We sell teaching and research equipment to universities, schools and small laboratories from a catalogue. They ask for a light six-axis arm with a gripper for robot learning and teleoperation, and we plan to sell 500 a year.

1. Reach: 647 mm from the shoulder axis to the tool-mounting face.
2. Payload: 1.5 kg held in the gripper, anywhere within that reach.
3. One person carries it from cupboard to bench: 5.5 kg at most, gripper included.
4. It bolts to our bench plate by four M4 screws on a 100 mm square. The base, with its controls, stays within 200 x 140 mm.
5. For storage and for work close in, it folds until the wrist is within 100 mm of the shoulder axis.
6. It turns through at least 270 degrees at the base and bends the wrist at least 90 degrees each way.
7. For teleoperation, the base, shoulder and elbow turn at 150 degrees a second or more, and the wrist at 300.
8. It returns to a taught point within 0.5 mm.
9. If power fails with the full load stretched out, the arm must not come down on someone's hands. A sag of 5 degrees from rest is acceptable.
10. The gripper takes anything from a playing card to a 60 mm block. Users can exchange it for their own tools with hand tools.
11. Supply is 24 V, 240 W from an outside adapter. There is no control cabinet: a host computer connects by USB-C, and a camera can be plugged in at the wrist.
12. An emergency stop is on the arm, with a connection for a remote one. One failed contact must not defeat it.
13. Use is indoors, in dry rooms, with learners handling it daily. We want to repair it ourselves.
14. This is a middle-priced product. Cost matters, but not ahead of payload and safety.

Processes and suppliers are open.

The designer's answer:

**What the stretched arm asks**

The shoulder sets the drives. The load's centre lies between the fingers, 208 mm beyond the wrist centre. With links of 270 and 290 mm, that is 768 mm from J2:

- J2: 1.5 × 9.81 × 0.768 = 11.3 N m for the load. The arm's own weight adds an estimated 14, so 25.3 N m in all.
- J3: 1.5 × 9.81 × 0.498 = 7.3 N m, and an estimated 13.5 with its own weight.
- J5, tool level: 1.5 × 9.81 × 0.208 = 3.1 N m, and about 4.2 with its own weight.

For a pick, two sizes of drive cover this: 14 N m rated and 30 peak for J1 to J3, and 3 rated and 7 peak for the wrist and gripper.

**Choices that shape the arm**

| Question | Chosen | Alternative | Why it loses |
|---|---|---|---|
| Elbow drive | module on the elbow's axis | motor at the shoulder, with a belt | 13.5 N m on a 40 mm pulley pulls 675 N, which the link and tensioner must carry |
| Shoulder gearing | two planetary stages, 35.7:1 | one stage, 10:1 | the motor would need 25.3 / (10 × 0.93) = 2.7 N m; it peaks at 1.1 |
| Upper arm | dog-leg | straight link, 40 mm deep | with the wrist 100 mm from the shoulder, the forearm's edge is about 6 mm over the J2–J3 line, 80 mm from the elbow; the straight link stands 20 over it |
| Holding brake | sprung pin in a toothed star | friction disc | to slip at the same 1.6 N m, two faces at 15 mm radius and 0.35 friction need 152 N, and a coil to lift that in about 8 mm of length |
| Gripper drive | crank and two links | pinion and two racks | three more toothed pieces, whose play reaches the fingers |

The dog-leg's upper edge is 15 mm below the J2–J3 line at the knee, so the forearm still clears it at the end of the elbow's travel.

**One family of joint modules**

Every module is 57 mm across. The wrist's and the gripper's are 46 mm long, and those of J1 to J3 61. Seven per arm make 3,500 a year, which justifies sharing parts.

All gears are module 0.4, and all planets run in one profile of 108 ring teeth, so one broach form serves both ring gears. The first stage has a 12-tooth sun and three planets of 48. The long module adds a sun of 42 and six planets of 33: 10 × 3.57 = 35.7.

| Drive | Motor, rated / peak | After gears at 93% | Needed |
|---|---|---|---|
| Long | 0.42 / 1.1 N m | 14 / 36.5 N m | 25.3 N m for a pick |
| Short | 0.35 / 0.9 N m | 3.3 / 8.4 N m | 4.2 N m for a pick |

At J2, if they share the load evenly, each of the six planets carries 25.3 / (6 × 0.015) = 281 N on a needle bearing.

A 35 × 46 × 5 crossed-roller bearing takes the output's tilt. J2 and J3 also have an idler bearing under the fork's second cheek; J1 has none. Its bearing sees an estimated 79 N m while J2's brake slips. At 5 kN static, it bears 5,000 × 0.0405 / 2 = 101 N m. That needs a full complement of rollers, so the bearing is made to order.

A thin rod brings the output's angle back through the hollow sun to the driver board. The controller therefore measures the joint itself as well as the rotor.

**Stopping without breaking the gears**

A pin that locked solid would send the arm's momentum through the teeth. The star therefore sits on a tolerance ring that slips at 1.6 N m, or 57 N m at the joint: 2.3 times the stretched load. Ten teeth let the joint move 36 / 35.7 = 1.0 degree before the pin catches; six would let it move 1.7. The teeth are 1.8 mm wide, which leaves a gap of 2.9 mm at the tip of the 2.5 mm pin; teeth of 3 mm would leave 1.7. Pushed at its tip with 1.8 / 0.009 = 200 N, a tooth bears about 170 MPa at its root, which 42CrMo4 stands.

Two 4 mm dowels, 20 mm apart, carry those 57 N m into the link: 2,850 N each. On 3.1 mm of the cheek's thickness that is 230 MPa, and 259 with a ring that slips at 1.8 N m, the most that is accepted, against a yield near 275 for 6061-T6. Dowels of 3 mm would give 306.

J4 has no brake and can swing round without power. A hardened pin in a groove stops it 1.5 degrees beyond its range, before it winds up the harness.

**Fingers that close on a card**

The crank has a 22 mm radius and 38 mm links. For 50 N on each finger it needs at most 2.6 N m, within the module's rated 3. Nearly shut, its lever falls to 5.6 mm, where 3 N m would give 268 N a finger. The driver therefore limits torque by crank angle, down to 2 × 50 × 0.0056 = 0.56 N m when nearly shut.

At 50 N, two pads hold 1.5 kg with a friction of 14.7 / 100 = 0.15. Pads and bare tips stand equally proud, so both meet on thin things. Steel sleeves in the nylon fingers take the screws' clamping force.

**Materials and processes at 500 a year**

| Pieces | Material | Process and what it asks |
|---|---|---|
| Base, turret, links, brackets | 6061-T6 | milled, the turret turned first; pocket corners suit the cutter, and hollows are reached through side windows |
| Housings, covers | 6061-T6 | turned, then milled and drilled; the bearing seat and pilot are cut in one chucking |
| Output carriers, rotor bells, idler stubs | 7075-T6 | turned, then milled or drilled |
| Suns, planets | 42CrMo4 | hobbed, hardened, ground at bearing seats |
| Ring gears | 42CrMo4 | turned and broached right through |
| Gripper links, rail bars, bottom cover | aluminium | laser cut, then drilled; the links' bearing seats are reamed |
| Side panels, wrist cap, pod | PC-ABS | moulded; tapered pegs, and slides for the pod's ports |
| Fingers | PA12 | printed from powder, hollow and open at the back |
| Pads, grommets | NBR | die cut; moulded |

Motors, bearings, solenoids, size 7 rails, connectors and switches are bought.

**Getting cables past six joints**

A 4.5 mm trunk carries 24 V, CAN and the camera's USB pair. Under the turret its cores lie side by side in a band that rolls between hub and wall. At J2 and J3 it curls inside the fork. It passes J4 in a free arch, and a thinner 3.3 mm tail crosses J5 on its axis. The gripper's 3.2 mm branch passes J6 in a second free arch. Clips, grommets and boots hold the ends of the moving spans, so plugs are not pulled.

**Building and repairing it**

Each module except J4 is closed and tested on the bench; J4 is built onto the forearm, because its rear cover is screwed on from inside. J1 hangs under the base's deck. The turret, J2, upper arm, J3 and forearm follow, then the wrist and gripper. Harness lengths are threaded before their modules close the way.

For service, panels pull off their rubber bushes, and dowels have puller threads. The bottom cover drops 60 mm with its leads connected.

**Check against the brief**

1. Reach: met, 270 + 290 + 87 = 647 mm. With J1 at zero, the fully straight, level pose lies over the base's round end; over the connector end, the J2–J3 line stops 12 degrees above level.
2. Payload: met within peak torque for picks of about 20 s: 25.3 of 30 N m at J2, and 4.2 of 7 at the wrist. The 20 s is an estimate: J2's winding then makes (25.3 / 14)² = 3.3 times its rated heat, so its temperature has to be tested. Not met for endless holding: J2 manages an estimated 0.4 m from its axis, and a level wrist 0.9 kg. For longer holds the controller must rest the arm on its brakes, with those added under 9. J2 and J3 then settle by up to a tooth, 1.0 degree each, and leave the taught point. So this stays open: to hold that point, the present gears need motors rated at 25.3 / (35.7 × 0.93) = 0.76 N m at J2, not 0.42, and at 4.2 / (10 × 0.93) = 0.45 at J4 and J5, not 0.35. Their size and mass have to be worked out.
3. Mass: an estimated 4.8 kg. Within 5.5 before the motors under 2, the gears under 8 and the brakes under 9 are changed; to be weighed with them.
4. Mounting and footprint: met; 163 × 115 mm over the stop button and feet.
5. Folding: met, 85 mm.
6. Travel: met; 300 degrees at the base, 105 each way at the wrist.
7. Speed: rated 180 and 360 degrees a second; to be tested under load.
8. Repeatability: missed where the play is free, and to be tested. Gear play of about 15 minutes is 3 mm at the tool face. The encoder sees it, but cannot remove it where no load holds the teeth to one side. At the fingers, the 0.5 mm allows J1 0.5 / 768 rad, or 2.2 minutes, and J5's 15 minutes are 0.9 mm, so J1 to J5 need strain-wave or sprung gears; these cost more, and their size and the brakes' torques to suit have to be worked out.
9. Power loss: with six teeth on the star, J2 and J3 would each sink about 3 degrees from rest, and the forearm could tilt by 6 against the 5 allowed. Ten teeth take 0.7 off each joint's free fall, so each should sink about 2.3, and the tilt is 6 − 2 × 0.7 = 4.6. That is too near 5 for an estimate: it must be tested with the new gears and brakes, as must the pin's catch at speed. From full speed, a joint sinks an estimated 17. For fast work, a screen with its door switch on the remote stop's channels must keep hands out of reach. The fingertips reach 270 + 290 + 251 = 811 mm from J2, so it must stand farther out than that; its height, and its room on the bench, have to be worked out. Missed at the wrist, which has no holding brakes, so the gripper can drop; its own drive has none either, so the fingers can let go of the load. J4, J5 and the gripper need sprung friction brakes, which add length and mass; J4's and J5's must each hold more than 4.2 / 10 = 0.42 N m at the rotor with the present gears.
10. Gripper: 0 to 72 mm, met. Exchange takes four M3 screws, a cable clip and a plug.
11. Supply and data: connections met. J2 and J3 at full load and speed give (25.3 + 13.5) × 3.14 = 122 W; losses are to be tested.
12. Emergency stop: two contacts each open their own transistor in the drive supply, and the remote socket carries both channels. Met in layout; fault tests remain.
13. Indoor use and repair: met for dry rooms; the connector windows are open. Repair times are to be tested. Daily handling isn't shown to be met: the tail across J5 bends on 3.5 diameters at the range's ends, so the moving cables' flex life must be tested too.
14. Cost: not costed; that must be done before release, with the changes above and at 500 a year.

Two further risks remain. The output bearing's supplier has yet to confirm 5 kN. J1 and J6 have no hard stops, so their cables depend on the controller's limits; each needs a hard stop just past its range. J4's pin and groove can't simply be copied at J1, whose front cover lies under the deck, so the stops' places have to be worked out.

The model below doesn't yet have the stronger motors, the tighter gears, the brakes for J4, J5 and the gripper, the stops for J1 and J6, or the screen. I won't release it without them.

design.py (build123d, millimetres) builds the pieces and their assembly, and ends with product, the parts list, where each made piece names the folder of its shop programs. Its other words: bodies: what moves as one, the first standing still; joins: how the copies of a body hold; joints: a tree, each at 0 in the pose drawn; flexible: thin and springy; stops: copies that meet at the end of a range; loops: pins that close a linkage; couples: gears, screws, belts and cables; cables: drawn only; order: each copy with the way it comes from, and how far; show: about six seconds of the product at work; stands: false if it is held, hung or bolted down; mounted: what a wall, door or bench holds; yearly: how many are made in a year; spec: the ratings, loads, sizes and flows of such a product; drives: what moves each axis; tools: tool points with their payload; tolerances: datums, sizes and fits that matter, by piece. Part 1 of 5:

FILE: design.py
"""Six-axis desktop research arm, 647 mm reach and 1.5 kg payload, with a parallel gripper."""

import math
from functools import cache

from build123d import *


# ---------------------------------------------------------------- axes and pose
SHOULDER_Z, UPPER_L, FORE_L, TOOL_X = 117, 270, 290, 87
UPPER_RISE, ELBOW_TURN, WRIST_TURN = 35.5, 103.3, 69.5  # each link against the one before
CRANK_TURN = 45
# the controller's limits, less the pose: J1 -180 to 120, J2 -170 to 10, J3 -5 to 180, J4 172.5, J5 105 and J6 172 each way
RANGES = {"J1": [-180, 120], "J2": [-23.5, 156.5], "J3": [-125.3, 59.7], "J4": [-82.5, 262.5], "J5": [-174.5, 35.5], "J6": [-172, 172]}
RATINGS = {"long": (14, 30, 180), "short": (3, 7, 360)}  # rated and peak N m, degrees a second

# ---------------------------------------------------------------- fits
LEAD = 0.3  # lead-in chamfer
PRESS = 0.08  # interference of turned seats of 35 to 48: twice their tolerance, and more than heat takes off
SLIP = 0.04  # play of pilots and bonded seats, off the shaft
BEARING_FIT = 0.006  # interference of a bearing's ring
OUTPUT_FIT, GAUGED = 0.03, 0.005  # the same of the output bearing in its cover, which then grips it up to 70 C, and what both of its seats are gauged to
SLIDE = 0.02  # play of a bearing's ring that goes in blind and finds its own place
BONDED = 0.03  # play of a pin or a bearing's ring that is pushed in by hand and bonded
LIGHT_PRESS, LIGHT_GAUGED = 0.04, 0.01  # interference of a thin ring, which more would pull out of round, and what its seats are gauged to
SHEET_SHIM = 0.3  # the middle size of a set of shims
SEAM_W, SEAM_DEEP = 0.5, 0.2
CLEAR = {2: 2.4, 2.5: 2.9, 3: 3.4, 4: 4.5}  # clearance holes
SINK = 2.24  # a countersink's diameter over its screw's

# ---------------------------------------------------------------- joint modules: z = 0 at the back, the output at +z
MODULE_D, MODULE_BORE = 57, 48
LENGTH = {"short": 46, "long": 61}
WALL_Z = {"short": 28, "long": 36}  # the gear side of the wall between motor and gears
REAR_H, REAR_FLOOR, REAR_BORE, REAR_LIP = 9.5, 1.8, 46, 1.2  # floor, bore and lip
REAR_PCD, REAR_PILLAR_D, REAR_PILOT_D, REAR_PILOT_H = 38, 8, 19, 0.8
FRONT_H, FRONT_LIP, FRONT_OPEN, FRONT_PCD = 4.5, 1, 43, 52  # lip and opening
SLIM_HEAD, SLIM_SEAT = 3.8, 3.9  # the head of the gripper module's bolts, which lie hidden in its cover, and its counterbore
BOLT_PCD, BOLT_HOLE, BOLT_SEAT, NOTCH_W = 52.5, 2.7, 2.6, 5
BOLT_ANGLES, LID_ANGLES, LID_THREAD = (60, 180, 300), (0, 120, 240), 9  # three long bolts and three short screws
WINDOW_W, WINDOW_H, WINDOW_DEEP, WINDOW_ANGLES = 6, 3.2, 3.6, (*range(0, 360, 60), 150)
SEAMS = {"short": [REAR_H + WINDOW_H], "gripper": [14, 38], "long": []}  # how high they run round a housing
SOCKET_ANGLES, SOCKET_W, SOCKET_H, SOCKET_L, SOCKET_FACE = (0, 90), 14, 5.2, 12.5, 27.3  # XT30 2+2 connector
PLUG_R, TRUNK_PLUG = 32, (33.5, 0.6)  # how far a harness plug stands out; the same for the trunk's, and where its head begins
CLIP_OFF, CLIP_W, CLIP_H, CLIP_ENDS = 23, 6.5, 5.5, (0.15, 11)  # cable clips stand this many degrees beside a plug; their ends are heights on the module
CLIP_GROOVE, CLIP_SCREW, CLIP_GRIP = 5.65, 7.7, 0.3  # the heights of the groove's inner wall and of the screw, and how much the groove squeezes
SOCKET_LEGS, HEAVY_HOLE = 10.5, 1.7  # from its mouth to its legs, and their holes
BOARD_D, BOARD_T, BOARD_Z, BOARD_POST_R, BOARD_POST_ANGLES = 45, 1.2, 7, 19, (180, 270)
# grooves in the walls, where no bolt runs: their reach, and the width and end angles of each
FLUTE_R, REAR_FLUTES = 27, [(6.4, 22, 32), (6.4, 153, 168), (6.4, 252, 256), (6.4, 283, 288)]
FLUTES = {size: [(10.4, a + start, a + end) for a in range(0, 360, 60)] for size, start, end in (("short", 18, 42), ("long", 16, 31))}
# The motor's plug is bonded in a pocket of the housing, and its pins and the brake's pass through the board into sockets under it.
# Two guide pins enter the housing first, and hold it within 0.05 of its place; a pin finds its hole from 0.5 away
GUIDE_D, GUIDE_L, GUIDE_IN, GUIDE_SEAT, GUIDE_HOLE, GUIDE_ANGLES = 2, 16, 6, 1.98, 2.1, (120, 240)
WIRE_ANGLE, MOTOR_PIN_R, MOTOR_PLUG, MOTOR_PLUG_Z, PLUG_PLAY = 204.5, 25.3, (2.4, 10.4), (8.4, 14.5), 0.05
RIBBON_W, RIBBON_Z = 7.4, 18  # the slot that takes the motor's ribbon on into a groove
CONTACT_D, CONTACT_POINT, CONTACT_PITCH, CONTACT_HOLE, UNDER_SOCKET = 0.7, 0.25, 2, 1.2, (2, 3.5)
RIB_BORE, RIB_H, WALL_T = 44, 1.5, 1.5
STATOR_D, WINDING, STATOR_TOP = 41, 1.5, -3.5  # frameless outer-rotor motor
STATOR_H, STATOR_BORE = {"short": 10, "long": 12}, {"short": 13, "long": 16}
TUBE_END, TUBE_FOOT_D = {"short": -13.5, "long": -16.5}, {"short": 15, "long": 22}  # the tube that carries the stator
FOOT_TAPER, SHIELD_ROOM = (2, 0.5), (11, 0.5)  # the long tube's foot runs out into the wall: width and height; a recess clears its rear bearing's shield: diameter and depth
ROTOR_D, ROTOR_BORE, ROTOR_SEAT, BELL_Z, BELL_T = 46.4, 41.6, 44.4, -16.8, 1.3
DISH_R, DISH_Z = (19.7, 20.6), (-18.6, -17.5)  # the long bell is dished to clear its longer winding: the wall and the web
SHAFT_BORE, SHAFT_END, ROD_D = 2.3, 12.5, 2
ROD_L = {"short": 32, "long": 50}
REAR_BEARING_Z, SPACER_D = {"short": -11, "long": TUBE_END["long"]}, (4.1, 5.5)  # a spacer lies between the inner rings of the rotor's bearings
WAVE_D, WAVE_T, WAVE_GAP, WAVE_FREE = (7.4, 8.8), 0.1, 0.7, 0.9  # the wave washer that preloads them
PIN_SEAT, KEY_SEAT, ROD_SEAT, BELL_SEAT = 2.98, 3.02, 2.03, 3.97  # reamed holes for the pressed planet pins, the key, the bonded encoder rod and the knurled rotor shaft
PLATE_SEAT, PIN_PLACE = 3.03, 0.012  # the carrier plate's reamed holes slide over the planet pins; the zone that each pin's hole keeps in both pieces
RING_KNURL, KNURL_DEEP = 7, 0.2  # the straight knurl that keys a ring gear in its housing, and the depth of all knurls
# The rotor's magnet has the motor's 20 poles on its face: they give 40 mT at its sensor and cancel on the axis, where the output's magnet gives 51 mT
MAGNET, MAGNET_Z, OUTPUT_MAGNET, OUTPUT_MAGNET_Z, ROTOR_SENSOR_R = (9, 18, 1.5), 9.7, (2, 5, 2), 10, 9.2  # bore, outside, height
BELL_BOSS_D, BELL_RECESS_D, SPIGOT_H = 10, 5.8, 1
# Pin brake: without current a spring drives a solenoid's pin between the teeth of a star, which slips on a hardened hub at 1.6 N m
STAR_TEETH, STAR_R, STAR_TOOTH, STAR_BORE, STAR_Z, STAR_T, STAR_STOP_D, BRAKE_HUB = 10, (7.2, 9), 1.8, 12, 11.5, 4, 15, (9, 11)
BRAKE_ANGLE, SOLENOID, SOLENOID_AT, BRAKE_PIN, BRAKE_PIN_R, BRAKE_CONTACT_R = 323.5, (14, 8, 7), (12, 9.8), 2.5, 9.4, 13.5  # its body begins at this radius and height
BRAKE_RING_BORE, BRAKE_OPENING, BRAKE_RING_Z, LUG_W, LUG_R = 42.4, 42, (10.9, 18.8), 12, 9.5
BRAKE_SCREW_Z, BRAKE_SCREW_START, BRAKE_SINK, BRAKE_HEAD = 17, 46, 5, 3.8
B624, B684, B683, B6701, B6702, CROSSED = (4, 13, 5), (4, 9, 4), (3, 7, 3), (12, 18, 4), (15, 21, 4), (35, 46, 5)  # bore, outside, width
REAR_BEARING = {"short": B684, "long": B624}  # a long module's takes the side load of the brake's pin, and stands close to the star
NEEDLE, LONG_PIN, SHORT_PIN = (3, 6.5, 6), 14, 9  # HK0306, and the lengths of its pins
DRIVE_PIN, DRIVE_PIN_PROUD = 18, 2  # one of a short module's planet pins runs on into the driven piece, as its key
DOWEL_D, DOWEL_L, DOWEL_IN, DOWELS = 4, 12, 4, [(10.5, 0), (-9.5, 0)]  # a long module's keys; they fit one way only
OUT_PCD, OUT_PILOT_D, OUT_PILOT_H, OUT_BOSS_D = 27, {"short": 20, "long": 12}, 1, 38
OUT_RECESS_D, OUT_RECESS_H = 19, 4  # it lightens the short carrier
COLLAR_PROUD = 0.03  # the collar is faced to suit its bearing, so that the driven piece clamps the inner ring
CARRIER_T, POST_END, POST_THREAD = 7.3, 13.8, 6.2
CARRIER_D, PLATE_T, POST_R, POST_D = {"short": 40, "long": 41.4}, {"short": 3, "long": 1.5}, {"short": 16.5, "long": 18.1}, {"short": 6, "long": 3.8}
PLANET_ANGLES, POST_ANGLES = {"short": (0, 120, 240), "long": (0, 60, 120, 180, 240, 300)}, {"short": (60, 180, 300), "long": (30, 150, 270)}
THRUST_T, THRUST_D, BEARING_SHIM_D = 0.3, (10, 47.9), (44, 47.8)
MIDDLE_D, MIDDLE_T, MIDDLE_Z = 31, 3, 6.5
MIDDLE_BORE, SPLINE_D, SPLINE_TIGHT = 16.3, 17.4, 0.03  # the second sun's teeth run on into the middle carrier as a spline
GEAR_M, GEAR_W, SHIFT, BACKLASH, RING_TEETH = 0.4, 6, 0.4, 0.025, 108  # a mesh bears 0.07 of error in its centres, and a module has 15 minutes of play
FAST, SLOW = (12, 48), (42, 33)  # teeth of sun and planet in the two stages
OUT_STAGE = {"short": FAST, "long": SLOW}

# ---------------------------------------------------------------- base and turret
BASE_R, BASE_BACK, BASE_BACK_W, BASE_CORNER, BASE_H, BASE_EDGE, BASE_SEAM_Z = 50, 81, 91, 6, 73, 4, 9
LID_DROP = 60  # every lead in the base has the slack to let the cover down this far, where its plug is in reach
DECK_RIM = (60, 1.5)  # it centres J1 under the deck
BASE_WALL, DECK_T, DECK_THIN, LID_T, LID_RIM, LID_PLAY = 2, 4, 2.5, 2, 1, 0.3
FOOT_X, FOOT_Y, FOOT_R, FOOT_T = (-25, 75), 50, 7.5, 5.5
BASE_BOARD, BASE_BOARD_X, STANDOFF_H, BASE_PLUG_X, BASE_PLUG_Y = (40, 64, 1.6), 57.5, 8, -15, 0
BASE_BOARD_HOLES = [(x, y) for x in (-15.5, 15.5) for y in (-27.5, 27.5)]
# The stop has one half of the flat end to itself and stands out farthest. The inlet takes an angled plug, 20 across and 31 high, which stays 14 from it and leads its cable away
BASE_USB_Y, INLET, STOP, BUTTON, REMOTE = (-9, 9), (-17.5, 27), (17.5, 45), (-5, 58), (-20, 47)
LIGHT, LIGHT_D, LIGHT_L = (19, 13.5), 3, 4.5  # the status light
HEADERS = {"Power": (3.96, 7.9, 8.5, 9.4, 1.14), "Signal": (2, 5.9, 4.5, 6, 0.5)}  # keyed two-way sockets, VH and PH: pitch, length, width, height, pin
BASE_HEADERS = {"inlet": ("Power", -7, 27, 180), "resistor": ("Power", -7, -27, 0), "stop A": ("Signal", -16, 10.6, 0), "stop B": ("Signal", -16, 19.4, 0),
                "teach": ("Signal", -16, -16, 90), "camera": ("Signal", 15, 0, 90)}  # their places and turns on the base board
RESISTOR, RESISTOR_HOLE, RESISTOR_LEGS, RESISTOR_AT = (20.8, 15.8, 4.8), 5.3, (10.2, 6), (14, -36.5)  # TO-247, on the bottom cover
DECK_HOLE, HARNESS_R, HARNESS_ANGLE, TURRET_WAY = OUT_BOSS_D + 1, 33.5, 30, (34, 0)
HARNESS_SLOPE, TURRET_HEADING = 48, -70  # the trunk passes the deck and the turret aslant
HARNESS_D, FEED_D, TAIL_D, DROP_D, SPUR_D = 4.5, 3.8, 3.3, 3.2, 1.8  # the round cables: the trunk, J1's feed, the trunk's tail across J5, a branch to one module, and the wrist board's spur
BAND = (2.3, 8)  # under the turret the trunk's cores lie side by side in a band that stands on edge: thickness and height
SLEEVE_D, SLEEVE_L = 4.8, 8  # it guards a branch where that leaves the pod
HARNESS_HOLE, BEND, DROP_BEND = 13, 14, 10  # the holes that the plugs pass end first, and the least radius of the trunk's and of a branch's bends
GROMMET_L, GROMMET_FLANGE, GROMMET_TIGHT, GROMMET_SLOT, GROMMET_SLIT = 2.5, (14.4, 1), 0.5, (9.6, HARNESS_D - 0.4), 0.5
TURRET_R, TURRET_GAP, TURRET_TOP, TURRET_FLAT_Z, CRADLE_W, CRADLE_TOP = 43, 0.5, 90.5, 85, 51, 99
CHAMBER_R, CHAMBER_H, TURRET_SEAT, TURRET_SKIN, TURRET_BORE = 41.4, 10.5, 79.5, 2.5, 12  # the harness loop under the turret
EAR_R, EAR_T, SADDLE_R, J2_CLOCK, J3_CLOCK = 30, 4, MODULE_D / 2 + 0.05, 12, 108  # a saddle centres the module that lies in it
EAR_IN = LENGTH["long"] / 2
EAR_OUT, REAR_EAR_IN = EAR_IN + EAR_T, EAR_IN + SHEET_SHIM  # the module goes in with play, which a shim then fills

# ---------------------------------------------------------------- upper arm and forearm: x along the link, z along its axes
CHEEK_IN, CHEEK_WEB, CHEEK_FLOOR, CHEEK_BOSS_D = EAR_OUT + 0.5, 37.5, 38.5, 36  # web and boss
STUB_FLANGE_D, STUB_FLANGE_T, STUB_PCD, STUB_SEAT, STUB_SHOULDER, STUB_BORES, IDLER_FLOAT = 35, 1.7, 28, 22, 17, (12, 18), 0.1
PANEL_WALL, PANEL_GAP = 1.5, 0.2
GATE_FLAT, GATE_WAYS = 0.4, {"upper": (0, -1, 0), "fore": (1, 0, 0)}  # a flat on a cover's edge keeps the gate's scar off the link; a panel's lies farthest that way
PEG_D, PEG_L, PEG_CORE, PEG_BOSS, PEG_RIB = 3, 2.3, 1.1, 5.8, 0.9
PEG_RING, PEG_HOLE, PEG_DEEP = (2.5, 4.5, 2.5), 4.6, 3.3  # each peg is pushed into a rubber ring that is bonded in a hole, and squeezes its wall by a fifth
# x, bottom, top, half width, height and width of the top edge's round, the same of the bottom edge's
UPPER_ROWS = [
    (0, -29.5, 29.5, 43, 1.8, 3, 1.8, 3),
    (10, -31.1, 27.7, 42.7, 2, 3.5, 1.8, 3),
    (35, -34.6, 21.3, 40.6, 2.4, 5, 1.8, 3),
    (66, -38.8, 13, 36.8, 2.5, 7, 1.8, 3),
    (110, -44.8, 1, 31.2, 2.5, 9, 1.8, 3),
    (155, -51, -11, 25.8, 2.5, 9, 1.8, 3),
    (180, -54.6, -16.3, 23.8, 2.5, 8, 1.8, 3),
    (192, -56, -15.3, 23.5, 2.5, 8, 1.8, 3),
    (204, -53, -9.5, 23.7, 2.5, 7, 1.8, 3),
    (222, -46.4, 3.5, 24.3, 2, 4, 1.8, 3),
    (240, -39.6, 19, 24.8, 1.8, 3, 1.8, 3),
    (252, -35, 26.5, 25, 1.8, 3, 1.8, 3),
    (264, -30.5, 27, 25, 1.8, 3, 1.8, 3),
]
SCOOP_ROWS = [(63, -1), (67, 5), (72, 10), (80, 12), (110, 13), (160, 15.2), (185, 15.2), (208, 17), (220, 15), (226, 9), (230, -1)]  # x, height
SCOOP_LEAN = 0.32
# outlines are belts round circles (x, y, radius), counter-clockwise; a negative radius is a hollow
KNEE = (183, 13.5)
UPPER_PANEL = [(0, -1.2, 26), (189, -40.7, 12.6), (247.5, -31, 1.8), (UPPER_L, 0, -35), (232.6, 1.2, 1.8), (*KNEE, -47.5), (85, 13.6, -20), (61.5, 2.8, 5)]
UPPER_FLOORS = [(-30, CHEEK_WEB), (43.5, 30.5), (88, 28.3), (116, 24.5), (145, 21.3)]  # the recess's floor from x on
# between the two windows a post on each side ties the link's top to its bottom at the knee
UPPER_WINDOWS = [[(60.2, -28.9, 5.5), (91, -33.1, 5.5), (100, -37.7, -3.7), (109.5, -35.7, 5.5), (165.5, -43.4, 5.5), (165.5, -37.1, 5.5), (60.2, -6.2, 5.5)],
                 [(190, -46.8, 5.5), (232, -31.6, 5.5), (229.6, -14.2, 5.5), (*KNEE, -48), (190, -39.6, 5.5)]]
# the hollows behind the windows: the T-slot cutter's diameter, half their width, and the cutter's path as a belt
UPPER_HOLLOWS = [(31, 28, [(70.8, -7.7, 0), (72, -8.1, 0)]), (31, 25, [(72, -8.1, 0), (100, -16.3, 0)]), (31, 21.5, [(100, -16.3, 0), (128, -24.5, 0)]),
                 (28, 18.3, [(125, -23.6, 0), (158, -33.3, 0)]), (28, 15.5, [(158, -33.3, 0), (166.8, -36.1, 0)]),
                 (22, 18.3, [(197, -37.5, 0), (*KNEE, 52.8), (230, -14.5, 0), (*KNEE, -52.8)]), (22, 15.5, [(189.3, -39.6, 0), (189.3, -42.3, 0), (197, -37.5, 0)])]
UPPER_PEGS = [(-21.7, -1), (24, -4), (100, -37.7), (178, -48.4), (241.5, -29.5)]
UPPER_POCKETS = [(25.5, [(53.3, -28.1, 5.5), (62, -29.1, 5.5), (62, -1.5, 5.5), (53.3, 3.5, 5.5)])]  # floor and outline
UPPER_THROAT, BARREL_R, BARREL_FROM, BARREL_TO = (30, 52), 32.5, 125, 270
PLUG_SLOT = (30.7, 6.4, 17, -10)  # where J3's plug lies in the barrel: radius, width, length, floor
FORE_ROWS = [
    (0, 29.5, 44, 1.8, 3),
    (12, 29, 44, 2, 4),
    (35, 27.6, 43.3, 2.4, 6),
    (52, 26.2, 40.8, 2.6, 8),
    (66, 24.7, 36, 2.8, 9),
    (80, 22.9, 29.4, 3, 9),
    (95, 21.2, 23.4, 3.5, 9),
    (112, 19.8, 18.9, 4.2, 8.5),
    (135, 18.6, 16, 5, 8.5),
    (160, 18, 14.8, 6, 9),
    (172, 18.5, 14.9, 6.6, 9.5),
    (183, 21.2, 16, 9.8, 12),
    (190, 23.6, 20.4, 16, 17.5),
    (198, 26.4, 25.6, 24, 24.4),
    (206.5, 28.5, 28.5, 28, 28),
]  # x, half height, half width, height and width of the edges' round
FORE_END = FORE_ROWS[-1][0]
FORE_PANEL = [(0, 0, 26.3), (47, 57.2, 80), (112, -163.7, -150), (152, -110.7, -100), (175.5, -2.4, 7.8),
              (175.5, 2.4, 7.8), (152, 110.7, -100), (112, 163.7, -150), (47, -57.2, 80)]
FORE_FLOORS = [(-30, CHEEK_WEB), (39, 29.5), (72, 15.5), (114, 11)]
FORE_WINDOWS = [[(70, -12.4, 5.5), (94, -8.4, 5.5), (94, 8.4, 5.5), (70, 12.4, 5.5)], [(112.5, -7, 5.5), (157, -4.4, 5.5), (157, 4.4, 5.5), (112.5, 7, 5.5)]]
FORE_HOLLOWS = [(20, 21, [(74.5, -11.3, 0), (74.5, 11.3, 0)]), (20, 13.5, [(74.5, -11.3, 0), (95, -8.7, 0), (95, 8.7, 0), (74.5, 11.3, 0)]),
                (20, 8.5, [(111.5, -7.2, 0), (158, -5.2, 0), (158, 5.2, 0), (111.5, 7.2, 0)])]
FORE_PEGS = [(-21.7, 0), (26, 0), (103.3, 0), (168, 0)]
FORE_THROAT, FOLD_END, FOLD_W, FOLD_CORNER, FOLD_FLOOR, FORE_NOTCH = 36, 62, 54, 15, -22.5, (11.5, 20)
FORE_THREAD = 7
NOTCH_GROMMET, TRUNK_WAY, DROP_WAY = (15.5, 20.5), (199.5, 3.2), (198.3, -4.2)  # the grommet in the cable notch: from and to y; x and z of the trunk and of J4's branch in it
THROAT_HOLES = {"upper": (54.7, -20), "fore": (64.5, -5.5)}  # where the harness comes through the fork's wall
FLARE_BORES = [(30, 19), (16.5, 44)]  # diameter and depth of the harness's way out of the forearm
FLARE_OVAL, FLARE_HOLLOW, FLARE_LOBES = (29.4, 36.5), (39, 8, 15.5), (12.4, 16.8, 9)  # lightening: an oval's length and depth; a hollow's diameter and depths; lobes' diameter, radius and depth
FORE_SPIGOT_H, FORE_SPIGOT_BORE = 1.2, 26  # J4's cover is centred in the wider bore

# ---------------------------------------------------------------- wrist: the origin at the wrist centre, z along J5
J4_FACE = FORE_END + LENGTH["short"] - FORE_L
J5_BACK, J6_BACK, FLANGE_T, FLANGE_FLAT, BOSS_H = -22, 38, 4, 50, 0.5
J5_FACE, J6_FACE = J5_BACK + LENGTH["short"], J6_BACK + LENGTH["short"]
ROLL_EAR_T, ROLL_NECK, ROLL_TOP, ROLL_BLEND, ROLL_STEP = 6, 37, 21.5, 6.2, -27
ROLL_PAD, PAD_THREAD, PAD_SETBACK = -30, 6, 1.5  # the pad for a cable clip, under the flange; it stands back so that its screw passes the stop's groove
# J4 has no brake, and its load swings it round without power: a pin in its front cover runs in a groove in the roll bracket's flange, whose ends stop it
ROLL_PIN_D, ROLL_PIN_L, ROLL_PIN_PROUD, ROLL_PIN_PCD, ROLL_PIN_ANGLE = 3, 6, 1.8, 51.5, 270
ROLL_GROOVE, ROLL_OVERRUN = (3.4, 1.6), 1.5  # its width and depth, and the degrees that it leaves past each end of the range
ROLL_POCKET, EAR_POCKETS = (32, 36, 6.2), (12.4, 19)
ROLL_NOTCH, PITCH_NOTCH, PITCH_NOTCH_Z = (9, 21.5), (10, 21), 9  # cable notches in the flanges' flats: width, and distance from the middle
CHEEK_TOP, CHEEK_NECK, CHEEK_END, CHEEK_ROUND, CAP_R, CAP_TIP, CAP_PEGS = 32, 33, 40, 1.5, 22.7, (24.5, 0, 5), [(-19, 0), (23, 0)]
POD_X, POD_W, POD_BOTTOM, POD_TOP, POD_TAIL, POD_WALL, POD_FOOT, POD_SCREW_Y, POD_SADDLE_R = (4, 71), 40, -43, -23, -29.5, 1.8, -31, 9, 29
WRIST_BOARD, WRIST_BOARD_AT, WRIST_BOARD_HOLES = (27, 31, 1.2), (54, 0, -36.2), [(-9.5, 0), (9.5, 0)]
POD_BOOT, POD_BOOT_AT, BOOT_GRIP, POD_RIB = (8.2, 8.8, 6), (34.4, -28.6), 0.15, 1.2  # the trunk's tail ends in a boot that the pod's rib presses into a notch in the foot: its size, its back and top
POD_MOUTH, POD_DROP, POD_NOSE = (7, -33.2), (40.8, -26.6), (13.1, -28.1)  # the trunk's way in, and the notch for J6's branch: x and floor; the gripper's: y and z
POD_USB_X, POD_PORT_X = 50, 48
USB_TONGUE, TONGUE_PLAY = (11.2, 18.3), 0.2  # the board runs on under the USB socket's front legs, and lies on a ledge in the pod's wall: width and reach
POD_BUTTON, POD_BUTTON_HOLE, POD_PILOT, POD_THREAD = (58, 10), 7.8, 1.75, 7.3  # the button is on the pod's outer face
SOCKET_OUT, SOCKET_IN, SOCKET_END, SOCKET_SCREW_X, SOCKET_FLANGE, ADAPTER_BORE = 40, 35, 99, 94, (86, 87.2), 26
ADAPTER_POCKETS = (6.4, 22.5, 18, 2.8)  # in the flange, between its screws: width, radius, arc and depth

# ---------------------------------------------------------------- gripper: x along J6, z along the rails
GRIP_CLOCK, GRIP_BACK, OPENING = -26, 104, 72
GRIP_FACE = GRIP_BACK + LENGTH["short"]
FRAME_L, FRAME_W, FRAME_T, BLOCK_T, BLOCK_END, BLOCK_THREAD, SHELF_T, SHELF_L = 143, 39, 4, 6, 171, 8, 3.5, 9.5
RAIL_X, RAIL_Y, RAIL_L, RAIL_PITCH, RAIL_SCREW_Z = 167, 16, 130, 15, 60  # miniature profile rail, size 7
RAIL_W, RAIL_H, CARRIAGE_W, CARRIAGE_H, CARRIAGE_L, CARRIAGE_CAPS, CARRIAGE_STEEL, CARRIAGE_HOLES = 7, 4.8, 17, 8, 22.5, 20.5, 13.5, (8, 12)
RAIL_SINK, CARRIAGE_GAP, BAR_W, BAR_T = 2.3, 1.5, 6, 2.5  # a bar under each rail takes its screws
CRANK_R, CRANK_TOP, LINK_X, LINK_L, LINK_EYE, SHIM_T = 22, 155.5, 158.5, 38, 5, 1
FINGER_L, FINGER_W, FINGER_T, FINGER_FOOT, FINGER_WALL, FINGER_MID, PAD_T, PAD_END = 76, 51, 25, 5, 2, 17.2, 1.5, 66
PAD_PROUD = 0.3  # the pad and the bare tip stand this far over the finger's face, so that both close on thin things
FINGER_X = RAIL_X + CARRIAGE_H
FINGER_HOLES = [(y, z) for y in (CARRIAGE_HOLES[1] / 2 - RAIL_Y, 0, RAIL_Y - CARRIAGE_HOLES[1] / 2) for z in (-CARRIAGE_HOLES[0] / 2, CARRIAGE_HOLES[0] / 2)]

UP = (Align.CENTER, Align.CENTER, Align.MIN)


def cos(degrees):
    return math.cos(math.radians(degrees))


def sin(degrees):
    return math.sin(math.radians(degrees))


J1_SEAT = Plane((0, 0, BASE_H - DECK_T - LENGTH["long"]), (0, -1, 0), (0, 0, 1))
J2_SEAT = Plane((0, -EAR_IN, SHOULDER_Z), (-cos(J2_CLOCK), 0, sin(J2_CLOCK)), (0, 1, 0))
J3_SEAT = Plane((UPPER_L, 0, -EAR_IN), (cos(J3_CLOCK), sin(J3_CLOCK), 0), (0, 0, 1))
J4_SEAT = Plane((FORE_END, 0, 0), (0, 0, -1), (1, 0, 0))
J5_SEAT = Plane((0, 0, J5_BACK), (1, 0, 0), (0, 0, 1))
J6_SEAT = Plane((J6_BACK, 0, 0), (0, 0, 1), (1, 0, 0))
GRIP_SEAT = Plane((GRIP_BACK, 0, 0), (0, -1, 0), (1, 0, 0))


# ================================================================ drawing aids
def polar(radius, angles):
    return [(radius * cos(a), radius * sin(a)) for a in angles]


OUT_HOLES = polar(OUT_PCD / 2, range(30, 390, 60))
FRONT_HOLES = polar(FRONT_PCD / 2, range(30, 390, 60))
REAR_HOLES = polar(REAR_PCD / 2, range(45, 405, 90))
STUB_HOLES = polar(STUB_PCD / 2, (60, 180, 300))
GUIDES = polar(BOLT_PCD / 2, GUIDE_ANGLES)
DECK_WAY = polar(HARNESS_R, [HARNESS_ANGLE])[0]


def broken(corners):
    """The corners (r, z) of a section; a third number chamfers that corner."""
    out = []
    for k, (r, z, *size) in enumerate(corners):
        for other in (corners[k - 1], corners[(k + 1) % len(corners)]) if size else ():
            run = math.dist(other[:2], (r, z))
            out.append((r + (other[0] - r) * size[0] / run, z + (other[1] - z) * size[0] / run))
        if not size:
            out.append((r, z))
    return out


def section(corners):
    """A half section, to be revolved about Z."""
    return Face(Wire.make_polygon([(r, 0, z) for r, z in broken(corners)]))


def tube(bore, outside, z0, z1, lead=0):
    """The section of a plain ring, with or without lead-ins."""
    edge = (lead,) if lead else ()
    inner = edge if bore else ()
    return [(bore / 2, z0, *inner), (outside / 2, z0, *edge), (outside / 2, z1, *edge), (bore / 2, z1, *inner)]


def belt_runs(circles):
    """The straight runs of a belt laid counter-clockwise round circles (x, y, radius): start, end and heading of each."""
    runs = []
    for (ax, ay, ra), (bx, by, rb) in zip(circles, circles[1:] + circles[:1]):
        way = math.degrees(math.atan2(by - ay, bx - ax) + math.asin((ra - rb) / math.hypot(bx - ax, by - ay)))
        runs.append((Vector(ax + ra * sin(way), ay - ra * cos(way)), Vector(bx + rb * sin(way), by - rb * cos(way)), way))
    return runs


def belt(circles, grow=0):
    """The face inside such a belt."""
    circles = [(x, y, r + grow) for x, y, r in circles]
    runs, edges = belt_runs(circles), []
    for (x, y, r), (_, arrives, before), (leaves, end, way) in zip(circles, runs[-1:] + runs, runs):
        half = before + ((way - before) % 360 - 360 * (r < 0)) / 2
        edges += [Edge.make_three_point_arc(arrives, (x + r * sin(half), y - r * cos(half)), leaves), Edge.make_line(leaves, end)]
    return Face(Wire(edges))


def holes(plane, spots, d, mouth, end, sink=0):
    """Cuts holes along the plane's normal, from the height mouth to the height end; sink is a countersink's diameter."""
    way = math.copysign(1, end - mouth)
    rim = [(sink / 2, mouth), (d / 2, mouth + way * (sink - d) / 2)] if sink else [(d / 2, mouth)]
    cutter = Solid.revolve(section([(0, mouth), *rim, (d / 2, end), (0, end)]), 360, Axis.Z)
    add([plane * Pos(x, y) * cutter for x, y in spots], mode=Mode.SUBTRACT)


def sunk(plane, spots, thread, mouth, end):
    """Cuts clearance holes for countersunk screws."""
    holes(plane, spots, CLEAR[thread], mouth, end, SINK * thread)


def slab(face, z0, z1, plane=Plane.XY, mode=Mode.ADD):
    """Extrudes a face between two heights over a plane."""
    extrude(plane.offset(z0) * face, amount=z1 - z0, dir=plane.z_dir, mode=mode)


def read(rows, x):
    """A table's row at x, on curves that pass through the rows and never overshoot them."""
    k = max(min(sum(row[0] <= x for row in rows) - 1, len(rows) - 2), 0)
    step, out = rows[k + 1][0] - rows[k][0], []
    t = min(max((x - rows[k][0]) / step, 0), 1)
    for column in range(1, len(rows[0])):
        rates = [(b[column] - a[column]) / (b[0] - a[0]) for a, b in zip(rows, rows[1:])]
        slopes = [0, *(2 * p * q / (p + q) if p * q > 0 else 0 for p, q in zip(rates, rates[1:])), rates[-1]]
        out.append((1 + 2 * t) * (1 - t) ** 2 * rows[k][column] + t * (1 - t) ** 2 * step * slopes[k]
                   + t * t * (3 - 2 * t) * rows[k + 1][column] + t * t * (t - 1) * step * slopes[k + 1])
    return out


def stations(start, end, count):
    return [start + (end - start) * k / (count - 1) for k in range(count)]


def link_section(x, bottom, top, w, top_h, top_w, bottom_h, bottom_w):
    """A link's outline across X: flat sides, top and bottom, joined by quarter ellipses."""
    corners = [((top - top_h, w), (top, w), (top, w - top_w)), ((top, top_w - w), (top, -w), (top - top_h, -w)),
               ((bottom + bottom_h, -w), (bottom, -w), (bottom, bottom_w - w)), ((bottom, w - bottom_w), (bottom, w), (bottom + bottom_h, w))]
    edges = []
    for corner, following in zip(corners, corners[1:] + corners[:1]):
        edges.append(Edge.make_bezier(*[(x, y, z) for y, z in corner], weights=[1, math.sqrt(0.5), 1]))
        edges.append(Edge.make_line((x, *corner[2]), (x, *following[0])))
    return Wire(edges)


def link_body(rows, count):
    """A link lofted through its rows, with a round end about its own axis."""
    _, _, radius, w, edge_h, edge_w, *_ = rows[0]
    with BuildPart() as link:
        add(Solid.make_loft([link_section(x, *read(rows, x)) for x in stations(0, rows[-1][0], count)]))
        with BuildSketch(Plane.YZ):
            add(Plane.YZ.to_local_coords(Face(link_section(*rows[0]))))
            split(bisect_by=Plane.YZ)
        revolve(axis=Axis.Z, revolution_arc=180)
    return link.part


def gear_flank(teeth, shift, backlash, radius):
    """Half the angle of an involute tooth at a radius, in degrees."""
    pitch = GEAR_M * teeth / 2
    base, involute = pitch * cos(20), lambda a: math.tan(a) - a
    thickness = GEAR_M * (math.pi / 2 + 2 * shift * math.tan(math.radians(20))) - backlash
    return math.degrees(thickness / 2 / pitch + involute(math.radians(20)) - involute(math.acos(min(base / radius, 1))))


def gear_radii(teeth, shift):
    """Root and tip radius of an outer gear."""
    return GEAR_M * (teeth / 2 + shift - 1.25), GEAR_M * (teeth / 2 + shift + 1)


def gear(teeth, shift, backlash=BACKLASH, radii=None):
    """The face of an involute gear with a tooth on +X. The hob's root fillet is left out."""
    root, tip = radii or gear_radii(teeth, shift)
    foot = max(root, GEAR_M * teeth / 2 * cos(20))
    edges = []
    for k in range(teeth):
        at = lambda r, side, tooth=k: polar(r, [360 * tooth / teeth + side * gear_flank(teeth, shift, backlash, r)])[0]
        for side, run in ((-1, (foot, (foot + tip) / 2, tip)), (1, (tip, (foot + tip) / 2, foot))):
            edges.append(Edge.make_three_point_arc(*[at(r, side) for r in run]))
            if foot > root:
                edges.append(Edge.make_line(at(root, side), at(foot, side)))
        edges.append(Edge.make_three_point_arc(at(tip, -1), at(tip, 0), at(tip, 1)))
        edges.append(Edge.make_three_point_arc(at(root, 1), at(root, 0, k + 0.5), at(root, -1, k + 1)))
    return Face(Wire(edges))


def orbit(stage):
    """The radius on which a stage's planets run."""
    return GEAR_M * sum(stage) / 2


def journal(bearing):
    """The diameter that a bearing is pressed on."""
    return bearing[0] + BEARING_FIT


def nest(bearing):
    """The diameter that a bearing is pressed into."""
    return bearing[1] - BEARING_FIT


def radial(z, angle):
    """A plane whose normal points out through a module's wall."""
    return Plane((0, 0, z), (0, 0, 1), (cos(angle), sin(angle), 0))


def ratio(stage):
    return 1 + RING_TEETH / stage[0]


RING_RADII = (GEAR_M * (RING_TEETH / 2 - SHIFT - 0.8), GEAR_M * (RING_TEETH / 2 - SHIFT + 1.25))  # tips, roots
BEARING_END = FRONT_LIP + CROSSED[2]  # from the output face to the back of the output bearing
RING_END = BEARING_END + SHEET_SHIM  # and to the ring gear
SUN_Z = {"short": LENGTH["short"] - POST_END - WALL_Z["short"], "long": -THRUST_T}  # where the sun's teeth begin, over the wall
KEY_HOLE = [(orbit(FAST), 0)]  # where a short module's driven piece takes the long pin
PLANET_GAP = (POST_END - CARRIER_T - GEAR_W) / 2


# ================================================================ joint modules
REAR_SECTION = [(0, REAR_PILOT_H), (REAR_PILOT_D / 2, REAR_PILOT_H), (REAR_PILOT_D / 2, 0, LEAD), (MODULE_D / 2, 0, 0.5), (MODULE_D / 2, REAR_H, 0.2),
                ((MODULE_BORE - SLIP) / 2, REAR_H), ((MODULE_BORE - SLIP) / 2, REAR_H + REAR_LIP, LEAD), (REAR_BORE / 2, REAR_H + REAR_LIP),
                (REAR_BORE / 2, BOARD_Z), (0, BOARD_Z)]
FORE_SPIGOT_R = (FLARE_BORES[0][0] - SLIP) / 2
FOREARM_REAR_SECTION = [(0, REAR_PILOT_H), (FORE_SPIGOT_BORE / 2, REAR_PILOT_H), (FORE_SPIGOT_BORE / 2, -FORE_SPIGOT_H), (FORE_SPIGOT_R, -FORE_SPIGOT_H, LEAD), (FORE_SPIGOT_R, 0), *REAR_SECTION[3:]]
REAR_SEAT_Z = 3.3  # where the screw heads bear in the forearm's cover
PLUG_BACK, PLUG_MID, PLUG_FRONT = BOARD_Z - SOCKET_H, BOARD_Z - SOCKET_H / 2, BOARD_Z
CLIP_BEFORE, CLIP_AFTER, ELBOW_CLIP = SOCKET_ANGLES[1] - CLIP_OFF, SOCKET_ANGLES[1] + CLIP_OFF, SOCKET_ANGLES[0] - CLIP_OFF


def flutes(grooves):
    """The outlines of a wall's grooves."""
    with BuildSketch() as outlines:
        for width, start, end in grooves:
            SlotArc(Edge.make_three_point_arc(*polar(FLUTE_R - width / 2, (start, (start + end) / 2, end))), width)
    return outlines.sketch


def plug_outline(play, width=MOTOR_PLUG[1], corner=MOTOR_PLUG[0] / 2):
    """The outline of the motor's plug with that play round it, drawn on toward the axis."""
    with BuildSketch() as outline:
        with Locations(Rot(Z=WIRE_ANGLE) * Pos(MOTOR_PIN_R + MOTOR_PLUG[0] / 2 + play, 0)):
            RectangleRounded(MOTOR_PLUG[1], width + 2 * play, corner + play, align=(Align.MAX, Align.CENTER))
    return outline.sketch


def rear_cover(tapped, clips):
    """The cup that holds the driver board. It is mounted by four tapped holes, or on the forearm by screws from within. clips: the angles of the cable clips' holes."""
    with BuildPart() as cover:
        revolve(section(REAR_SECTION if tapped else FOREARM_REAR_SECTION), Axis.Z)
        with BuildSketch(Plane.XY.offset(REAR_FLOOR)):
            Circle(REAR_BORE / 2)
            for angle in SOCKET_ANGLES:
                Rectangle(MODULE_D, SOCKET_W + 0.4, rotation=angle, align=(Align.MIN, Align.CENTER))
            add(flutes(REAR_FLUTES))
            for radius, angles, width in ((REAR_PCD / 2, range(45, 405, 90), REAR_PILLAR_D), (BOARD_POST_R, BOARD_POST_ANGLES, 5)):
                with Locations([Rot(Z=a) * Pos(MODULE_D / 2, 0) for a in angles]):
                    SlotCenterToCenter(MODULE_D - 2 * radius, width, mode=Mode.SUBTRACT)
            add(plug_outline(0.2) - Face(Wire.make_circle(BOARD_D / 2)))
        extrude(amount=REAR_H, mode=Mode.SUBTRACT)
        with BuildSketch(Plane.XY.offset(REAR_H)):  # the brake's solenoid crosses the lip
            Rectangle(MODULE_D, SOLENOID[1] + 1, rotation=BRAKE_ANGLE, align=(Align.MIN, Align.CENTER))
        extrude(amount=REAR_LIP, mode=Mode.SUBTRACT)
        if tapped:
            holes(Plane.XY, REAR_HOLES, 3, 0, BOARD_Z)
        else:
            holes(Plane.XY, REAR_HOLES, 6, BOARD_Z, REAR_SEAT_Z)
            holes(Plane.XY, REAR_HOLES, CLEAR[3], REAR_SEAT_Z, 0)
        holes(Plane.XY, polar(BOARD_POST_R, BOARD_POST_ANGLES), 2, BOARD_Z, 0)
        holes(Plane.XY, polar(BOLT_PCD / 2, BOLT_ANGLES), 2.5, REAR_H, REAR_FLOOR)
        holes(Plane.XY, GUIDES, GUIDE_SEAT, REAR_H, 0)
        for angle in clips:
            holes(radial(CLIP_SCREW, angle), [(0, 0)], 2, MODULE_D / 2, REAR_BORE / 2 - 0.5)
    return cover.part


def make_rear_cover():
    return rear_cover(True, ())


def make_clip_rear_cover():
    return rear_cover(True, (CLIP_BEFORE, CLIP_AFTER))


def make_elbow_rear_cover():
    return rear_cover(True, (ELBOW_CLIP,))


def make_forearm_rear_cover():
    return rear_cover(False, ())


CLIP_SAG = MODULE_D / 2 - math.sqrt(MODULE_D ** 2 - CLIP_W ** 2) / 2  # how far a clip's edges hang under its middle


def lane(d):
    """The height on a module at which a clip holds a cable."""
    return CLIP_GROOVE - d / 2

def clip(d):
    """Presses a cable on a module's wall, beside a plug. x is the height on the module; z = 0 is its wall."""
    with BuildPart() as block:
        with BuildSketch(Plane.YZ.offset(CLIP_ENDS[0])) as end:
            with Locations((0, CLIP_H)):
                Rectangle(CLIP_W, CLIP_H + 1, align=(Align.CENTER, Align.MAX))
            fillet(end.vertices().group_by(Axis.Y)[-1], 0.6)
            with Locations((0, -MODULE_D / 2)):
                Circle(MODULE_D / 2, mode=Mode.SUBTRACT)
        extrude(amount=CLIP_ENDS[1] - CLIP_ENDS[0])
        with Locations((lane(d), 0, d - CLIP_GRIP)):
            Box(d, 2 * CLIP_W, CLIP_H, align=(Align.CENTER, Align.CENTER, Align.MAX), mode=Mode.SUBTRACT)
        sunk(Plane.XY, [(CLIP_SCREW, 0)], 2, CLIP_H, -CLIP_SAG)
    return block.part


def make_cable_clip():
    return clip(HARNESS_D)


def make_small_clip():
    return clip(DROP_D)


GUIDE_END = REAR_H + GUIDE_L - GUIDE_IN + 1


def housing_section(size):
    top, rib = LENGTH[size] - FRONT_H, WALL_Z[size] - WALL_T
    return [(MODULE_BORE / 2, REAR_H, LEAD), (MODULE_D / 2, REAR_H, 0.2), (MODULE_D / 2, top, 0.2), (MODULE_BORE / 2, top, LEAD),
            (MODULE_BORE / 2, rib), (RIB_BORE / 2, rib), (RIB_BORE / 2, rib - RIB_H), (MODULE_BORE / 2, rib - RIB_H)]


def brake_screw_planes():
    return [radial(BRAKE_SCREW_Z, angle) for angle in range(BRAKE_SCREW_START, 360, 60)]


def housing(size, kind):
    top = LENGTH[size] - FRONT_H
    with BuildPart() as shell:
        revolve(section(housing_section(size)), Axis.Z)
        for z in SEAMS[kind]:
            revolve(section(tube(MODULE_D - 2 * SEAM_DEEP, MODULE_D + 1, z - SEAM_W, z)), Axis.Z, mode=Mode.SUBTRACT)
        holes(Plane.XY, polar(BOLT_PCD / 2, BOLT_ANGLES), BOLT_HOLE, top, REAR_H)
        holes(Plane.XY, polar(BOLT_PCD / 2, LID_ANGLES), 2.5, top, top - LID_THREAD)
        holes(Plane.XY, GUIDES, GUIDE_HOLE, REAR_H, GUIDE_END)
        for groove in FLUTES[size]:
            slab(flutes([groove]), RIBBON_Z if groove[1] < WIRE_ANGLE < groove[2] else REAR_H, top, mode=Mode.SUBTRACT)
        for width, end in ((MOTOR_PLUG[1], MOTOR_PLUG_Z[1]), (RIBBON_W, RIBBON_Z)):
            slab(plug_outline(PLUG_PLAY, width, 1.25), REAR_H, end, mode=Mode.SUBTRACT)
        if kind == "short":
            with BuildSketch(Plane.XY.offset(REAR_H)):
                with Locations([Rot(Z=angle) * Pos(MODULE_D / 2, 0) for angle in WINDOW_ANGLES]):
                    RectangleRounded(2 * WINDOW_DEEP, WINDOW_W, 1.5)
            extrude(amount=WINDOW_H, mode=Mode.SUBTRACT)
        for plane in brake_screw_planes() if kind == "long" else ():
            holes(plane, [(0, 0)], CLEAR[2], MODULE_D / 2 + 0.5, MODULE_BORE / 2 - 1, BRAKE_SINK + 1)
    return shell.part


def make_short_housing():
    return housing("short", "short")


def make_gripper_housing():
    return housing("short", "gripper")


def make_long_housing():
    return housing("long", "long")


OUTPUT_SEAT, FRONT_END = (CROSSED[1] - OUTPUT_FIT) / 2, SHEET_SHIM - BEARING_END  # the pilot ends short, so that the shim bears on the bearing alone
FRONT_SECTION = [(FRONT_OPEN / 2, 0, LEAD), (FRONT_OPEN / 2, -FRONT_LIP), (OUTPUT_SEAT, -FRONT_LIP), (OUTPUT_SEAT, FRONT_END, LEAD),
                 ((MODULE_BORE - SLIP) / 2, FRONT_END, LEAD), ((MODULE_BORE - SLIP) / 2, -FRONT_H), (MODULE_D / 2, -FRONT_H, 0.2), (MODULE_D / 2, 0, 0.4)]
COVER_BOLTS, ROLL_PIN_AT = polar(BOLT_PCD / 2, BOLT_ANGLES + LID_ANGLES), polar(ROLL_PIN_PCD / 2, [ROLL_PIN_ANGLE])[0]


def front_cover(notched, tapped=True):
    """Holds the output bearing. z = 0 is the module's front face, which has six tapped holes, or on the forearm the seat of J4's stop pin."""
    with BuildPart() as cover:
        revolve(section(FRONT_SECTION), Axis.Z)
        if notched:
            with BuildSketch():
                with PolarLocations(BOLT_PCD / 2 + NOTCH_W / 2, 6):
                    SlotCenterToCenter(NOTCH_W, NOTCH_W)
            extrude(amount=-BOLT_SEAT, mode=Mode.SUBTRACT)
        else:
            holes(Plane.XY, COVER_BOLTS, SLIM_SEAT, 0, -BOLT_SEAT)
        holes(Plane.XY, COVER_BOLTS, BOLT_HOLE, -BOLT_SEAT, -FRONT_H)
        if tapped:
            holes(Plane.XY, FRONT_HOLES, 3, 0, -FRONT_H)
        else:
            holes(Plane.XY, [ROLL_PIN_AT], PIN_SEAT, 0, -FRONT_H)
    return cover.part


def make_front_cover():
    return front_cover(True)


def make_gripper_front_cover():
    return front_cover(False)


def make_forearm_front_cover():
    return front_cover(True, tapped=False)


def flat_ring(diameters, thickness):
    with BuildPart() as ring:
        revolve(section(tube(*diameters, 0, thickness)), Axis.Z)
    return ring.part


def make_bearing_shim():
    """Lies between the ring gear and the output bearing's outer ring. It is picked from a set, so that the cover nips the ring by 0.02."""
    return flat_ring(BEARING_SHIM_D, SHEET_SHIM)


def make_thrust_plate():
    """The hard face that a long module's fast planets run against. The ring gear clamps its rim."""
    return flat_ring(THRUST_D, THRUST_T)


def stator_plate_section(size):
    """z = 0 is the wall's gear side. The short module's has a boss for the carrier's rear bearing; the long one's leaves room for the thrust plate.
    The rotor's rear bearing is bonded against its shoulder; the front one floats on a wave washer."""
    seat, bonded, tube_r, end, top = (B684[1] + SLIDE) / 2, (REAR_BEARING[size][1] + BONDED) / 2, (STATOR_BORE[size] - SLIP) / 2, TUBE_END[size], SUN_Z[size]
    stop, floor, (room_d, room_h) = TUBE_FOOT_D[size] / 2, REAR_BEARING_Z[size] + REAR_BEARING[size][2], SHIELD_ROOM
    foot = [(stop, -WALL_T)] if size == "short" else [(stop, -WALL_T - FOOT_TAPER[1]), (stop + FOOT_TAPER[0], -WALL_T)]
    shoulder = [(3.6, floor)] if size == "short" else [(3.6, floor + room_h), (room_d / 2, floor + room_h), (room_d / 2, floor)]
    boss = [(7, 0), (7, top - B6701[2]), (journal(B6701) / 2, top - B6701[2]), (journal(B6701) / 2, top, LEAD)] if size == "short" else []
    return [(bonded, end, LEAD), (tube_r, end, LEAD), (tube_r, STATOR_TOP), (stop, STATOR_TOP), *foot, ((MODULE_BORE + PRESS) / 2, -WALL_T, LEAD),
            ((MODULE_BORE + PRESS) / 2, min(top, 0)), *boss, (seat, top, LEAD), (seat, top - B684[2] - WAVE_GAP), (3.6, top - B684[2] - WAVE_GAP),
            *shoulder, (bonded, floor)]


def stator_plate(size):
    with BuildPart() as plate:
        revolve(section(stator_plate_section(size)), Axis.Z)
    return plate.part


def make_short_stator_plate():
    return stator_plate("short")


def make_long_stator_plate():
    return stator_plate("long")


def spacer_section(size):
    """z = 0 is the wall's gear side. The spacer stops the rear bearing's inner ring as that is pressed on."""
    return tube(*SPACER_D, REAR_BEARING_Z[size] + REAR_BEARING[size][2], SUN_Z[size] - B684[2])


def spacer(size):
    with BuildPart() as sleeve:
        revolve(section(spacer_section(size)), Axis.Z)
    return sleeve.part


def make_short_spacer():
    return spacer("short")


def make_long_spacer():
    return spacer("long")


BELL_HOLES, BELL_HOLE = polar(14, range(0, 360, 60)), 9
BELL_WEB = {"short": (BELL_Z, BELL_Z + BELL_T), "long": DISH_Z}


def bell_section(size):
    """z = 0 is the wall's gear side. At its back the bell has a spigot for the rotor's magnet, and the long one a seat for the brake's hub."""
    wall, rim, boss, spigot, (back, front) = WALL_Z[size], (ROTOR_SEAT - SLIP) / 2, BELL_BOSS_D / 2, (MAGNET[0] - SLIP) / 2, BELL_WEB[size]
    shoulder, stop, top, nose = MAGNET_Z + MAGNET[2] - wall, STAR_Z + STAR_T - wall, BELL_Z + BELL_T, REAR_BEARING_Z[size]
    hub = [(BELL_SEAT / 2, nose, LEAD), (BELL_SEAT / 2, SHAFT_END - wall), (BELL_RECESS_D / 2, SHAFT_END - wall), (BELL_RECESS_D / 2, shoulder - SPIGOT_H),
           (spigot, shoulder - SPIGOT_H, LEAD), (spigot, shoulder)]
    if size == "short":
        web = [(rim, back, LEAD), (rim, top, LEAD), (boss + 1.5, top), (boss, top + BELL_T), (3.9, top + BELL_T)]
    else:
        seat = (BRAKE_HUB[0] + LIGHT_PRESS) / 2
        web = [(seat, shoulder + LEAD), (seat, stop), (STAR_STOP_D / 2, stop), (STAR_STOP_D / 2, back), (DISH_R[1], back), (DISH_R[1], BELL_Z), (rim, BELL_Z, LEAD), (rim, top, LEAD),
               (DISH_R[1] + 0.4, top), (DISH_R[1] + 0.4, top - 0.5), (DISH_R[0], top - 0.5), (DISH_R[0], front), (3.9, front)]
    return [*hub, *web, (3.9, nose - 0.6), (2.8, nose - 0.6), (2.8, nose)]


def rotor_bell(size):
    with BuildPart() as bell:
        revolve(section(bell_section(size)), Axis.Z)
        holes(Plane.XY, BELL_HOLES, BELL_HOLE, *BELL_WEB[size])
    return bell.part


def make_rotor_bell():
    return rotor_bell("short")


def make_long_rotor_bell():
    return rotor_bell("long")


def sun_shaft_section(size):
    """The hollow rotor shaft: the sun is cut on one end, the other is knurled for the bell, and all of its length is then ground."""
    end, foot, top = SHAFT_END - WALL_Z[size], SUN_Z[size], max(SUN_Z[size], 0) + GEAR_W + PLANET_GAP
    seat, tip = journal(B684) / 2, gear_radii(FAST[0], SHIFT)[1]
    return [(SHAFT_BORE / 2, end), (seat, end, LEAD), (seat, foot), (tip, foot), (tip, top), (SHAFT_BORE / 2, top)]


def sun_shaft(size):
    corners = sun_shaft_section(size)
    with BuildPart() as shaft:
        revolve(section([*corners[:3], (SHAFT_BORE / 2, SUN_Z[size])]), Axis.Z)
        slab(gear(FAST[0], SHIFT), SUN_Z[size], corners[-1][1])
        holes(Plane.XY, [(0, 0)], SHAFT_BORE, corners[-1][1], SUN_Z[size])
    return shaft.part


def make_short_sun_shaft():
    return sun_shaft("short")


def make_long_sun_shaft():
    return sun_shaft("long")


RING_RELIEF_R = 23
RING_GAPS = (RING_TEETH, -SHIFT, -BACKLASH, (RING_RADII[0] - 0.05, RING_RADII[1]))


def ring_section(size):
    """The teeth are turned away where no planet runs. The outside is lightly pressed into the housing, and its front end is knurled against the torque."""
    bore, relief, outside, top = RING_RADII[0], RING_RELIEF_R, (MODULE_BORE + LIGHT_PRESS) / 2, LENGTH[size] - RING_END - WALL_Z[size]
    teeth = LENGTH[size] - POST_END - WALL_Z[size] - PLANET_GAP
    foot = [(relief, 0)] if size == "short" else [(relief, GEAR_W + 3 * PLANET_GAP), (bore, GEAR_W + 3 * PLANET_GAP), (bore, 0)]
    return [(bore, top), (bore, teeth), (relief, teeth), *foot, (outside, 0, LEAD), (outside, top, LEAD)]


def ring_gear(size):
    with BuildPart() as ring:
        revolve(section(ring_section(size)), Axis.Z)
        slab(gear(*RING_GAPS), 0, LENGTH[size], mode=Mode.SUBTRACT)
    return ring.part


def make_short_ring_gear():
    return ring_gear("short")


def make_long_ring_gear():
    return ring_gear("long")


PLANET_HOLES, PLANET_HOLE = polar(6, range(0, 360, 45)), 3.6  # they lighten the fast planets


def planet_section(stage):
    bore, tip = NEEDLE[1] / 2, gear_radii(stage[1], -SHIFT)[1]
    return [(bore, 0, LEAD), (tip, 0), (tip, GEAR_W), (bore, GEAR_W, LEAD)]


def planet(stage):
    with BuildPart() as wheel:
        slab(gear(stage[1], -SHIFT), 0, GEAR_W)
        for mouth, end in ((0, GEAR_W), (GEAR_W, 0)):
            holes(Plane.XY, [(0, 0)], NEEDLE[1], mouth, end, NEEDLE[1] + 2 * LEAD)
        if stage == FAST:
            holes(Plane.XY, PLANET_HOLES, PLANET_HOLE, GEAR_W, 0)
    return wheel.part


def make_fast_planet():
    return planet(FAST)


def make_slow_planet():
    return planet(SLOW)


DOWEL_SEAT = DOWEL_D + BONDED
PLANET_PINS = {size: polar(orbit(OUT_STAGE[size]), angles) for size, angles in PLANET_ANGLES.items()}
POSTS = {size: polar(POST_R[size], angles) for size, angles in POST_ANGLES.items()}


def carrier_section(size):
    """z = 0 is the output face. The second sun's pilot bearing slides into the long module's carrier."""
    seat, race, pilot, posts, rim = (B684[1] + SLIDE) / 2, journal(CROSSED) / 2, OUT_PILOT_D[size] / 2, POST_R[size] - POST_D[size] / 2 - 0.2, CARRIER_D[size] / 2
    if size == "long":
        floor = B684[2] - CARRIER_T
        middle = [(ROD_SEAT / 2, -OUT_PILOT_H), (ROD_SEAT / 2, floor + 0.3), (3.6, floor + 0.3), (3.6, floor), (seat, floor), (seat, -CARRIER_T, 0.5)]
    else:
        middle = [(OUT_RECESS_D / 2, -OUT_PILOT_H), (OUT_RECESS_D / 2, -OUT_RECESS_H), (ROD_SEAT / 2, -OUT_RECESS_H), (ROD_SEAT / 2, -CARRIER_T)]
    return [*middle, (posts, -CARRIER_T), (posts, -POST_END), (rim, -POST_END), (rim, -BEARING_END - 0.3), (19, -BEARING_END - 0.3), (19, -BEARING_END), (race, -BEARING_END),
            (race, 0, LEAD), (pilot, 0, LEAD), (pilot, -OUT_PILOT_H)]
